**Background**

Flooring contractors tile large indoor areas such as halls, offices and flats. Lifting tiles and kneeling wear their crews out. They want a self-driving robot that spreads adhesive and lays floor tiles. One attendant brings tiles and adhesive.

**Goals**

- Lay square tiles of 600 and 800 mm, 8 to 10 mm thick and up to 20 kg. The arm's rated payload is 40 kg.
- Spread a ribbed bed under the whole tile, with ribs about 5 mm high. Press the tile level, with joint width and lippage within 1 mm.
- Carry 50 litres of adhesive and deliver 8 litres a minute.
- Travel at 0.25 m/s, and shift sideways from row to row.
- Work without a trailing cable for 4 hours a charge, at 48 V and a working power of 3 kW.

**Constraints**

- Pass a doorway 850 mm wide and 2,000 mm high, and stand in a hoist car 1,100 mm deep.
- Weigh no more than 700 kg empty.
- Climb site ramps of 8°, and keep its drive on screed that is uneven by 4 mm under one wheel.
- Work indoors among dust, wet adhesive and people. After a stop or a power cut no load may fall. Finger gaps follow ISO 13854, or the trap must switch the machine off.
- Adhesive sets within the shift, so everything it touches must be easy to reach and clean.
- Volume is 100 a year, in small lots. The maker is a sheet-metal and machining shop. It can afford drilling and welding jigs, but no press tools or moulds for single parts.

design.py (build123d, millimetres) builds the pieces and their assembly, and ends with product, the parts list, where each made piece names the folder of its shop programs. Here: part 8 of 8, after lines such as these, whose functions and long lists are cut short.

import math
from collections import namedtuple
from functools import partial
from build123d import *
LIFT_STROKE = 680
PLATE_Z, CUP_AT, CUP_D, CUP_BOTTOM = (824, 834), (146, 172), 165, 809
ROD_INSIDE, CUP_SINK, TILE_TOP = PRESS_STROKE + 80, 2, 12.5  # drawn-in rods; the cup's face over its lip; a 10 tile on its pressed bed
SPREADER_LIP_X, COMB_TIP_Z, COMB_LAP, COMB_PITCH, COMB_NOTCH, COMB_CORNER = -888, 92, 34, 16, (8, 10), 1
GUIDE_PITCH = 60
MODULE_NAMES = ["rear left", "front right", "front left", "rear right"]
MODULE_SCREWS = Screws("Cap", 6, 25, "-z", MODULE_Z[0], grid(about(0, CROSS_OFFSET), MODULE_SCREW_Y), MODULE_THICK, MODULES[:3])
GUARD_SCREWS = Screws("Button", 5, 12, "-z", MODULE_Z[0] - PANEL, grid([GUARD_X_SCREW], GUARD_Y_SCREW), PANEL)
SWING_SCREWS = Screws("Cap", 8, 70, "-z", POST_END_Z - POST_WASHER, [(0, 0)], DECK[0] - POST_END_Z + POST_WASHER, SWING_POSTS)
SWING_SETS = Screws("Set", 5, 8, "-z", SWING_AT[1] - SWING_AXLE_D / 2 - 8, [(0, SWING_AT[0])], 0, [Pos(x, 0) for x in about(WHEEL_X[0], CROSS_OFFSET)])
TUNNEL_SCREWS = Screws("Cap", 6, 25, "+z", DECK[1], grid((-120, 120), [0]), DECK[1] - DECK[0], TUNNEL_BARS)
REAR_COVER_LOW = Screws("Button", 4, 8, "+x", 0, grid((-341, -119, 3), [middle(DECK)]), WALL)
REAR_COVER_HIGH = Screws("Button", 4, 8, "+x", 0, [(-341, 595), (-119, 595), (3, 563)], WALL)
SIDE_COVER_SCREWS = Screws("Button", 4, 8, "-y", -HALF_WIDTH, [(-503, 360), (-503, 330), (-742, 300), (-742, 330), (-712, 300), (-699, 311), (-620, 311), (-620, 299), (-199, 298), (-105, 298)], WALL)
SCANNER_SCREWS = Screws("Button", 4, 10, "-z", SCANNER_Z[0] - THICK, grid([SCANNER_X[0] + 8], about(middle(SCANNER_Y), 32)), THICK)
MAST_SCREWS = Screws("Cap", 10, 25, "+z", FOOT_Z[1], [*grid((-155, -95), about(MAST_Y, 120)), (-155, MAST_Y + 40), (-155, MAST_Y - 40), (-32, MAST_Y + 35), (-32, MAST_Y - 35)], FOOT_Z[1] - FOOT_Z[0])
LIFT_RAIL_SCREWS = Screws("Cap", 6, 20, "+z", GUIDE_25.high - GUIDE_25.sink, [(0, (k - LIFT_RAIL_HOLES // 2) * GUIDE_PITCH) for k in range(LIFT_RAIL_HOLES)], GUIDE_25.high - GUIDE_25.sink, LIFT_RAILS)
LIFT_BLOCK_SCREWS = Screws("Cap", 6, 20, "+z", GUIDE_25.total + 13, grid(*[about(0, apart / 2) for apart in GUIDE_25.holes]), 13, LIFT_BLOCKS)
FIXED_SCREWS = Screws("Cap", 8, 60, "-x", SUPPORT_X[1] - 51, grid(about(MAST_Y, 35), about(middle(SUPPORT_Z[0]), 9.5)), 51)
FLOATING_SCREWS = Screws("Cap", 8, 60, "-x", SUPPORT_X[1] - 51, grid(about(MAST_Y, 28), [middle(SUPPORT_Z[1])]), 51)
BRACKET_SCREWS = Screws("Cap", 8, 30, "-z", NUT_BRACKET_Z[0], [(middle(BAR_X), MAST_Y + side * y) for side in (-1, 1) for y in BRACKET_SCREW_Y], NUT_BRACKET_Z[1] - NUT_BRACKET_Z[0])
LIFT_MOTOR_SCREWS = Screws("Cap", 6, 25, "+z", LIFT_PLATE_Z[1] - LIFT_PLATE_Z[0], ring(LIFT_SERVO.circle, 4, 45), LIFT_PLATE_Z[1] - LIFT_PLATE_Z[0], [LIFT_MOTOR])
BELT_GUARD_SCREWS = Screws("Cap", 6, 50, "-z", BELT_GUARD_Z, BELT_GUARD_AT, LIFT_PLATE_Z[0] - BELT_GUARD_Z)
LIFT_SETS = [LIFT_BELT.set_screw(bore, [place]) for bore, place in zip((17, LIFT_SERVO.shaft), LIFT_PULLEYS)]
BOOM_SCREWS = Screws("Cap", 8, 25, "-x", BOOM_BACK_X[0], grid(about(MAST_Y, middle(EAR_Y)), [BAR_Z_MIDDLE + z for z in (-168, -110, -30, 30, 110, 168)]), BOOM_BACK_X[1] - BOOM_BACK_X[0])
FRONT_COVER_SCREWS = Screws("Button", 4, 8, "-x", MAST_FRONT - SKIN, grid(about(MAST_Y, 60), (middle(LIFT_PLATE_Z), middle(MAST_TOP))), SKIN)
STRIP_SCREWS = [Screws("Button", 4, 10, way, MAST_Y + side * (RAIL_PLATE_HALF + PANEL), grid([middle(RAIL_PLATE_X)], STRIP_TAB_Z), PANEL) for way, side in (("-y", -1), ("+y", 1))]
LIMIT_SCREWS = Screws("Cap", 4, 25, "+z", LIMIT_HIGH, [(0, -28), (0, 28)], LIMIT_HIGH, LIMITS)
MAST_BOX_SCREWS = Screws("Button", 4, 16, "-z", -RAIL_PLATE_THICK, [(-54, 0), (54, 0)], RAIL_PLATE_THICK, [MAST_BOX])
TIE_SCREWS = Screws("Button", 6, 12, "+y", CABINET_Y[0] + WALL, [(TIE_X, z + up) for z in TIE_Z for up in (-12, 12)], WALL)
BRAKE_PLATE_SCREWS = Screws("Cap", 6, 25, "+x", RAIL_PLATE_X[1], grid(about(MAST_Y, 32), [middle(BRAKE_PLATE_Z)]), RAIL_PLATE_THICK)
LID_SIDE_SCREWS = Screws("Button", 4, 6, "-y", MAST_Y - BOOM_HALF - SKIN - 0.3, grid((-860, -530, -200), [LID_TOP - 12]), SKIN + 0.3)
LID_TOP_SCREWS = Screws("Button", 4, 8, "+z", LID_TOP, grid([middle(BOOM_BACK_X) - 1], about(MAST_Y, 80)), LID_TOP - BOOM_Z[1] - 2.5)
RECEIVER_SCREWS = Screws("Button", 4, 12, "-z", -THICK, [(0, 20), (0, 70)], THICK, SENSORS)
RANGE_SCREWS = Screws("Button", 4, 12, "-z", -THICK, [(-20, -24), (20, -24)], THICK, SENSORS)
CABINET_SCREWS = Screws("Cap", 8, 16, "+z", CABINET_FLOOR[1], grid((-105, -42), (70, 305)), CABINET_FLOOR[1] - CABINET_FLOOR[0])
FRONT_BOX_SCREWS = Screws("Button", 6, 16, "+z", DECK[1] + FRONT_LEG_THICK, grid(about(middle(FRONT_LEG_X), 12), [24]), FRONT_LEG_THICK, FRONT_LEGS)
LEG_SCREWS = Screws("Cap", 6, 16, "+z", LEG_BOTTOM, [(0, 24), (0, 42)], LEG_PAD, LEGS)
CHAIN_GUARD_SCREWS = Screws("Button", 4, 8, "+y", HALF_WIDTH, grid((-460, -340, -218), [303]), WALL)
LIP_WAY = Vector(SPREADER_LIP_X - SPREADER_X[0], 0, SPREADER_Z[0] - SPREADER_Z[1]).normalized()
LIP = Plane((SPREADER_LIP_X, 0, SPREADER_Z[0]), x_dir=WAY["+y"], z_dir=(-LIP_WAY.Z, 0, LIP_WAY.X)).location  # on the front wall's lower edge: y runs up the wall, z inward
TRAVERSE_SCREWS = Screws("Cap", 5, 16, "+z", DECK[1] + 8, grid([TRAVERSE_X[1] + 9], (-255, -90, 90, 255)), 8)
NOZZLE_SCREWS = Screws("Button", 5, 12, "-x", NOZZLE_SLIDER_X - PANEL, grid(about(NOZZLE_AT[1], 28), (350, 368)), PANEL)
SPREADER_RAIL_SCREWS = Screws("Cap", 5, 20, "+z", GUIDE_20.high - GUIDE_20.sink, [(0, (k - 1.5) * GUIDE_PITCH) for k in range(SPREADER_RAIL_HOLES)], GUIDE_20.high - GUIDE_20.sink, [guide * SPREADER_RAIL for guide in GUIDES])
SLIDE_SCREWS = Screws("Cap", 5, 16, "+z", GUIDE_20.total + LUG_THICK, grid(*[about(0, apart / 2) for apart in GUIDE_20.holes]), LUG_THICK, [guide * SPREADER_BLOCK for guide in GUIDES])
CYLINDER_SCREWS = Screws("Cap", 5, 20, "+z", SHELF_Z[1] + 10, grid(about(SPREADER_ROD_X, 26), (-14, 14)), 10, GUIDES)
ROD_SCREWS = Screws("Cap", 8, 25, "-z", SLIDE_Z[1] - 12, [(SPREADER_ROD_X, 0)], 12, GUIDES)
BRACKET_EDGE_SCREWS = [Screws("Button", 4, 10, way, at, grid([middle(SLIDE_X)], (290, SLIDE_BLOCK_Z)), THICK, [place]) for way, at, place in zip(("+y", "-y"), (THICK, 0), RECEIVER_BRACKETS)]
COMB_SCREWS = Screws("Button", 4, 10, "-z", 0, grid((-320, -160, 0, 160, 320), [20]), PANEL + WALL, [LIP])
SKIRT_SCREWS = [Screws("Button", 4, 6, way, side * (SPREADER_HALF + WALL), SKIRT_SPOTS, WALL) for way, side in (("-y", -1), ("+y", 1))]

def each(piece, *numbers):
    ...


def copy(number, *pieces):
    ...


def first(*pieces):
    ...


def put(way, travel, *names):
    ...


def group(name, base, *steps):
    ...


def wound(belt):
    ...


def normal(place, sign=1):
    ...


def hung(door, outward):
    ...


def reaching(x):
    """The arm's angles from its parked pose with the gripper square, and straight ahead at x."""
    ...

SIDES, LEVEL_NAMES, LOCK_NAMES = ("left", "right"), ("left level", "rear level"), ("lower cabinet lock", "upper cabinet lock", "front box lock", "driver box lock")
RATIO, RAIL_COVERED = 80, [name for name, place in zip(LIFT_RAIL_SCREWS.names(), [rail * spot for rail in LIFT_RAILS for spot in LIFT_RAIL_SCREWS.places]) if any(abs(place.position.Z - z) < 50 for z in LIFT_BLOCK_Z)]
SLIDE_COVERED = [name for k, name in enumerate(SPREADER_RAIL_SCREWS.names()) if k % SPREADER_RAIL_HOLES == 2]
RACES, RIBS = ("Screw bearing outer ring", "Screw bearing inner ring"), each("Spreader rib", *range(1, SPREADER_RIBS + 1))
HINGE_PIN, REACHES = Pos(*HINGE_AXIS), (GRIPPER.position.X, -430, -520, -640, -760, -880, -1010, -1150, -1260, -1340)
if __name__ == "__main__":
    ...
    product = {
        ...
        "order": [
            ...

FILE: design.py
            *[group(f"{side} receiver", f"Receiver bracket-{k + 1}", put(("-y", "+y")[k], 20, *copy(k + 2, "Laser receiver", "Range sensor")), RECEIVER_SCREWS.step(k + 1), RANGE_SCREWS.step(k + 1)) for k, side in enumerate(SIDES)],
            group("spreader", "Spreader back-1", put("+x", 20, *each("Pivot boss", 1, 2)), put("-x", 20, *each("Pivot doubler", 1, 2)), put("-x", 60, *RIBS), put("-y", 20, "Spreader end-1"), put("-x", 20, "Spreader front-1"),
                  put("+y", 20, "Spreader end-2"), put(LIP_WAY, 60, "Comb-1"), put(normal(LIP), 10, "Comb bar-1"), COMB_SCREWS.step(),
                  put("-z", 50, *each("Spreader skirt", 1, 2)), SKIRT_SCREWS[0].step(), SKIRT_SCREWS[1].step(), put("+x", 60, "@left slide", "@right slide"), put("+x", 10, *each("Thrust washer", 1, 2)), put("+x", 28, *each("Spreader screw", 1, 2))),
            {"put": ["@chassis"]},
            *[step for k, name in enumerate(MODULE_NAMES[:3]) for step in (put("-z", 100, f"@{name} module"), MODULE_SCREWS.step(k))],
            put("-z", 70, *each("Spring post", 1, 2)), put("-z", 70, *each("Swing spring", 1, 2)), put("-z", 100, "@rear right module"), put("-x", 250, "Swing axle-1"), SWING_SETS.step(travel=12), put("-z", 10, *each("Post washer", 1, 2)), SWING_SCREWS.step(),
            put("-z", 300, "@tunnel"), TUNNEL_SCREWS.step(), put("-z", 200, "@rear guard"), GUARD_SCREWS.step(), {"put": ["Rear scanner-1"], "path": [[-45, 0, 0], [0, 0, -200]]}, SCANNER_SCREWS.step(), put("-z", 15, "Drop sensor-1"),
            put("+z", 50, "@mast frame"), *MAST_SCREWS.singly(), put("+z", 15, "Buffer-1"), put("-z", 15, "Buffer-2"), put("+x", 80, *each("Limit switch", 1, 2), "Junction box-1"), LIMIT_SCREWS.step(), MAST_BOX_SCREWS.step(),
            put("+x", 50, *each("Sensor plug", 1, 2)),
            put("-x", 80, *each("Lift rail", 1, 2), *each("Lift block", 1, 2, 3, 4)), put("-x", 21, *[name for name in LIFT_RAIL_SCREWS.names() if name not in RAIL_COVERED]),
            put("-x", 21, *RAIL_COVERED) | {"aside": {name: [0, 0, -2 * GUIDE_PITCH] for name in each("Lift block", 1, 2, 3, 4)}},

            put("-x", 50, "@right carriage bar", "Carriage bar-2"), LIFT_BLOCK_SCREWS.step(), put("-x", 100, "@lift screw"), FIXED_SCREWS.step(), FLOATING_SCREWS.step(), BRACKET_SCREWS.step(),
            put("+z", 60, *first("Lift motor", "Lift motor shaft")), LIFT_MOTOR_SCREWS.step(), put("-z", 40, "Lift motor pulley-1"), LIFT_SETS[1].step(), wound("Lift belt-1"),
            put("-z", 40, *each("Guard spacer", 1, 2)), {"put": ["Belt guard-1"], "path": [[0, 0, -42], [-80, 0, 0]]}, BELT_GUARD_SCREWS.step(),
            {"put": ["@lift brake"], "path": [[0, 0, -35], [-120, 0, 0]]}, BRAKE_PLATE_SCREWS.step(),
            put("-x", 30, "Mast front cover-1"), FRONT_COVER_SCREWS.step(), put("-y", 20, "Mast side cover-1"), STRIP_SCREWS[0].step(), put("-x", 100, "Mast side cover-2"), STRIP_SCREWS[1].step(),
            put("+z", 120, *first("Nozzle actuator", "Nozzle slider")), TRAVERSE_SCREWS.step(), put("-x", 60, "@nozzle"), NOZZLE_SCREWS.step(), put("+z", 400, "@front box"), *FRONT_BOX_SCREWS.singly(travel=75), hung("@front box door", "-x"),
            put("+z", 400, "@hopper"), *LEG_SCREWS.singly(0, travel=50, then=(-40, 0, 0)), *LEG_SCREWS.singly(1, 2), *LEG_SCREWS.singly(3, travel=55, then=(40, 0, 0)), put("-z", 30, "Drain cap-1"), put("+y", 80, "Chain guard-1"), CHAIN_GUARD_SCREWS.step(),
            put("+y", 400, "@cabinet"), *CABINET_SCREWS.singly(travel=35, then=(140, 0, 0)), *TIE_SCREWS.singly(travel=45, then=(70, 0, 0))[:-1], TIE_SCREWS.singly(travel=45, then=(70, 0, -350))[-1],
            put("-x", 100, *each("Spreader rail", 1, 2), *each("Spreader block", 1, 2)), put("-x", 21, *[name for name in SPREADER_RAIL_SCREWS.names() if name not in SLIDE_COVERED]),
            put("-x", 21, *SLIDE_COVERED) | {"aside": {name: [0, 0, -GUIDE_PITCH] for name in each("Spreader block", 1, 2)}},
            put("-z", 220, "@spreader"), SLIDE_SCREWS.step(), put("+z", 80, *each("Spreader cylinder", 1, 2), *each("Spreader rod", 1, 2)), *CYLINDER_SCREWS.singly(travel=40), ROD_SCREWS.step(),
            put("-x", 100, "@left receiver", "@right receiver"), BRACKET_EDGE_SCREWS[0].step(), BRACKET_EDGE_SCREWS[1].step(),
            put("-x", 900, "@boom"), *BOOM_SCREWS.singly(travel=45), put("-x", 30, *each("Boom dowel", 1, 2)), put("+z", 30, "Boom lid-1"), LID_SIDE_SCREWS.step(), LID_TOP_SCREWS.step(),
            put(Vector(1, -1, 0).normalized(), 60, "Side cover-1"), REAR_COVER_LOW.step(), REAR_COVER_HIGH.step(), SIDE_COVER_SCREWS.step(), hung("@cabinet door", "+x"),
        ],
        "show": [
            {"move": {"left spreader lift": COMB_TIP_Z - 1, "right spreader lift": COMB_TIP_Z - 1, "nozzle": -130, "pump": 120}, "seconds": 0.4},
            {"move": {"roll": -400, "nozzle": 290, "pump": 480}, "seconds": 0.9},
            *[{"move": reaching(x), "seconds": 0.14, "steady": True} for x in REACHES[1:]],
            {"move": {"lift": -LIFT_STROKE}, "seconds": 0.9},
            {"move": {"press": CUP_BOTTOM + CUP_SINK - LIFT_STROKE - TILE_TOP, "tilt across": 1.5, "tilt along": 0}, "seconds": 0.4},
            {"move": {"tilt across": 0}, "seconds": 0.15},
            {"move": {"tilt along": 1.5}, "seconds": 0.15},
            {"move": {"press": 0, "tilt along": 0}, "seconds": 0.3},
            {"move": {"lift": 0, "left spreader lift": 0, "right spreader lift": 0, "nozzle": 0}, "seconds": 0.7},
            *[{"move": reaching(x), "seconds": 0.1, "steady": True} for x in REACHES[-2::-1]],
            {"move": {f"{name} steering": 90 for name in MODULE_NAMES}, "seconds": 0.6},
        ],
        "tolerances": {"together": [["Boom back", "Carriage bar"]]},
        "spec": {"size": [960, 820, 1750], "grams": 600000, "volts": 48, "watts": 3000, "run_hours": 4},
    }
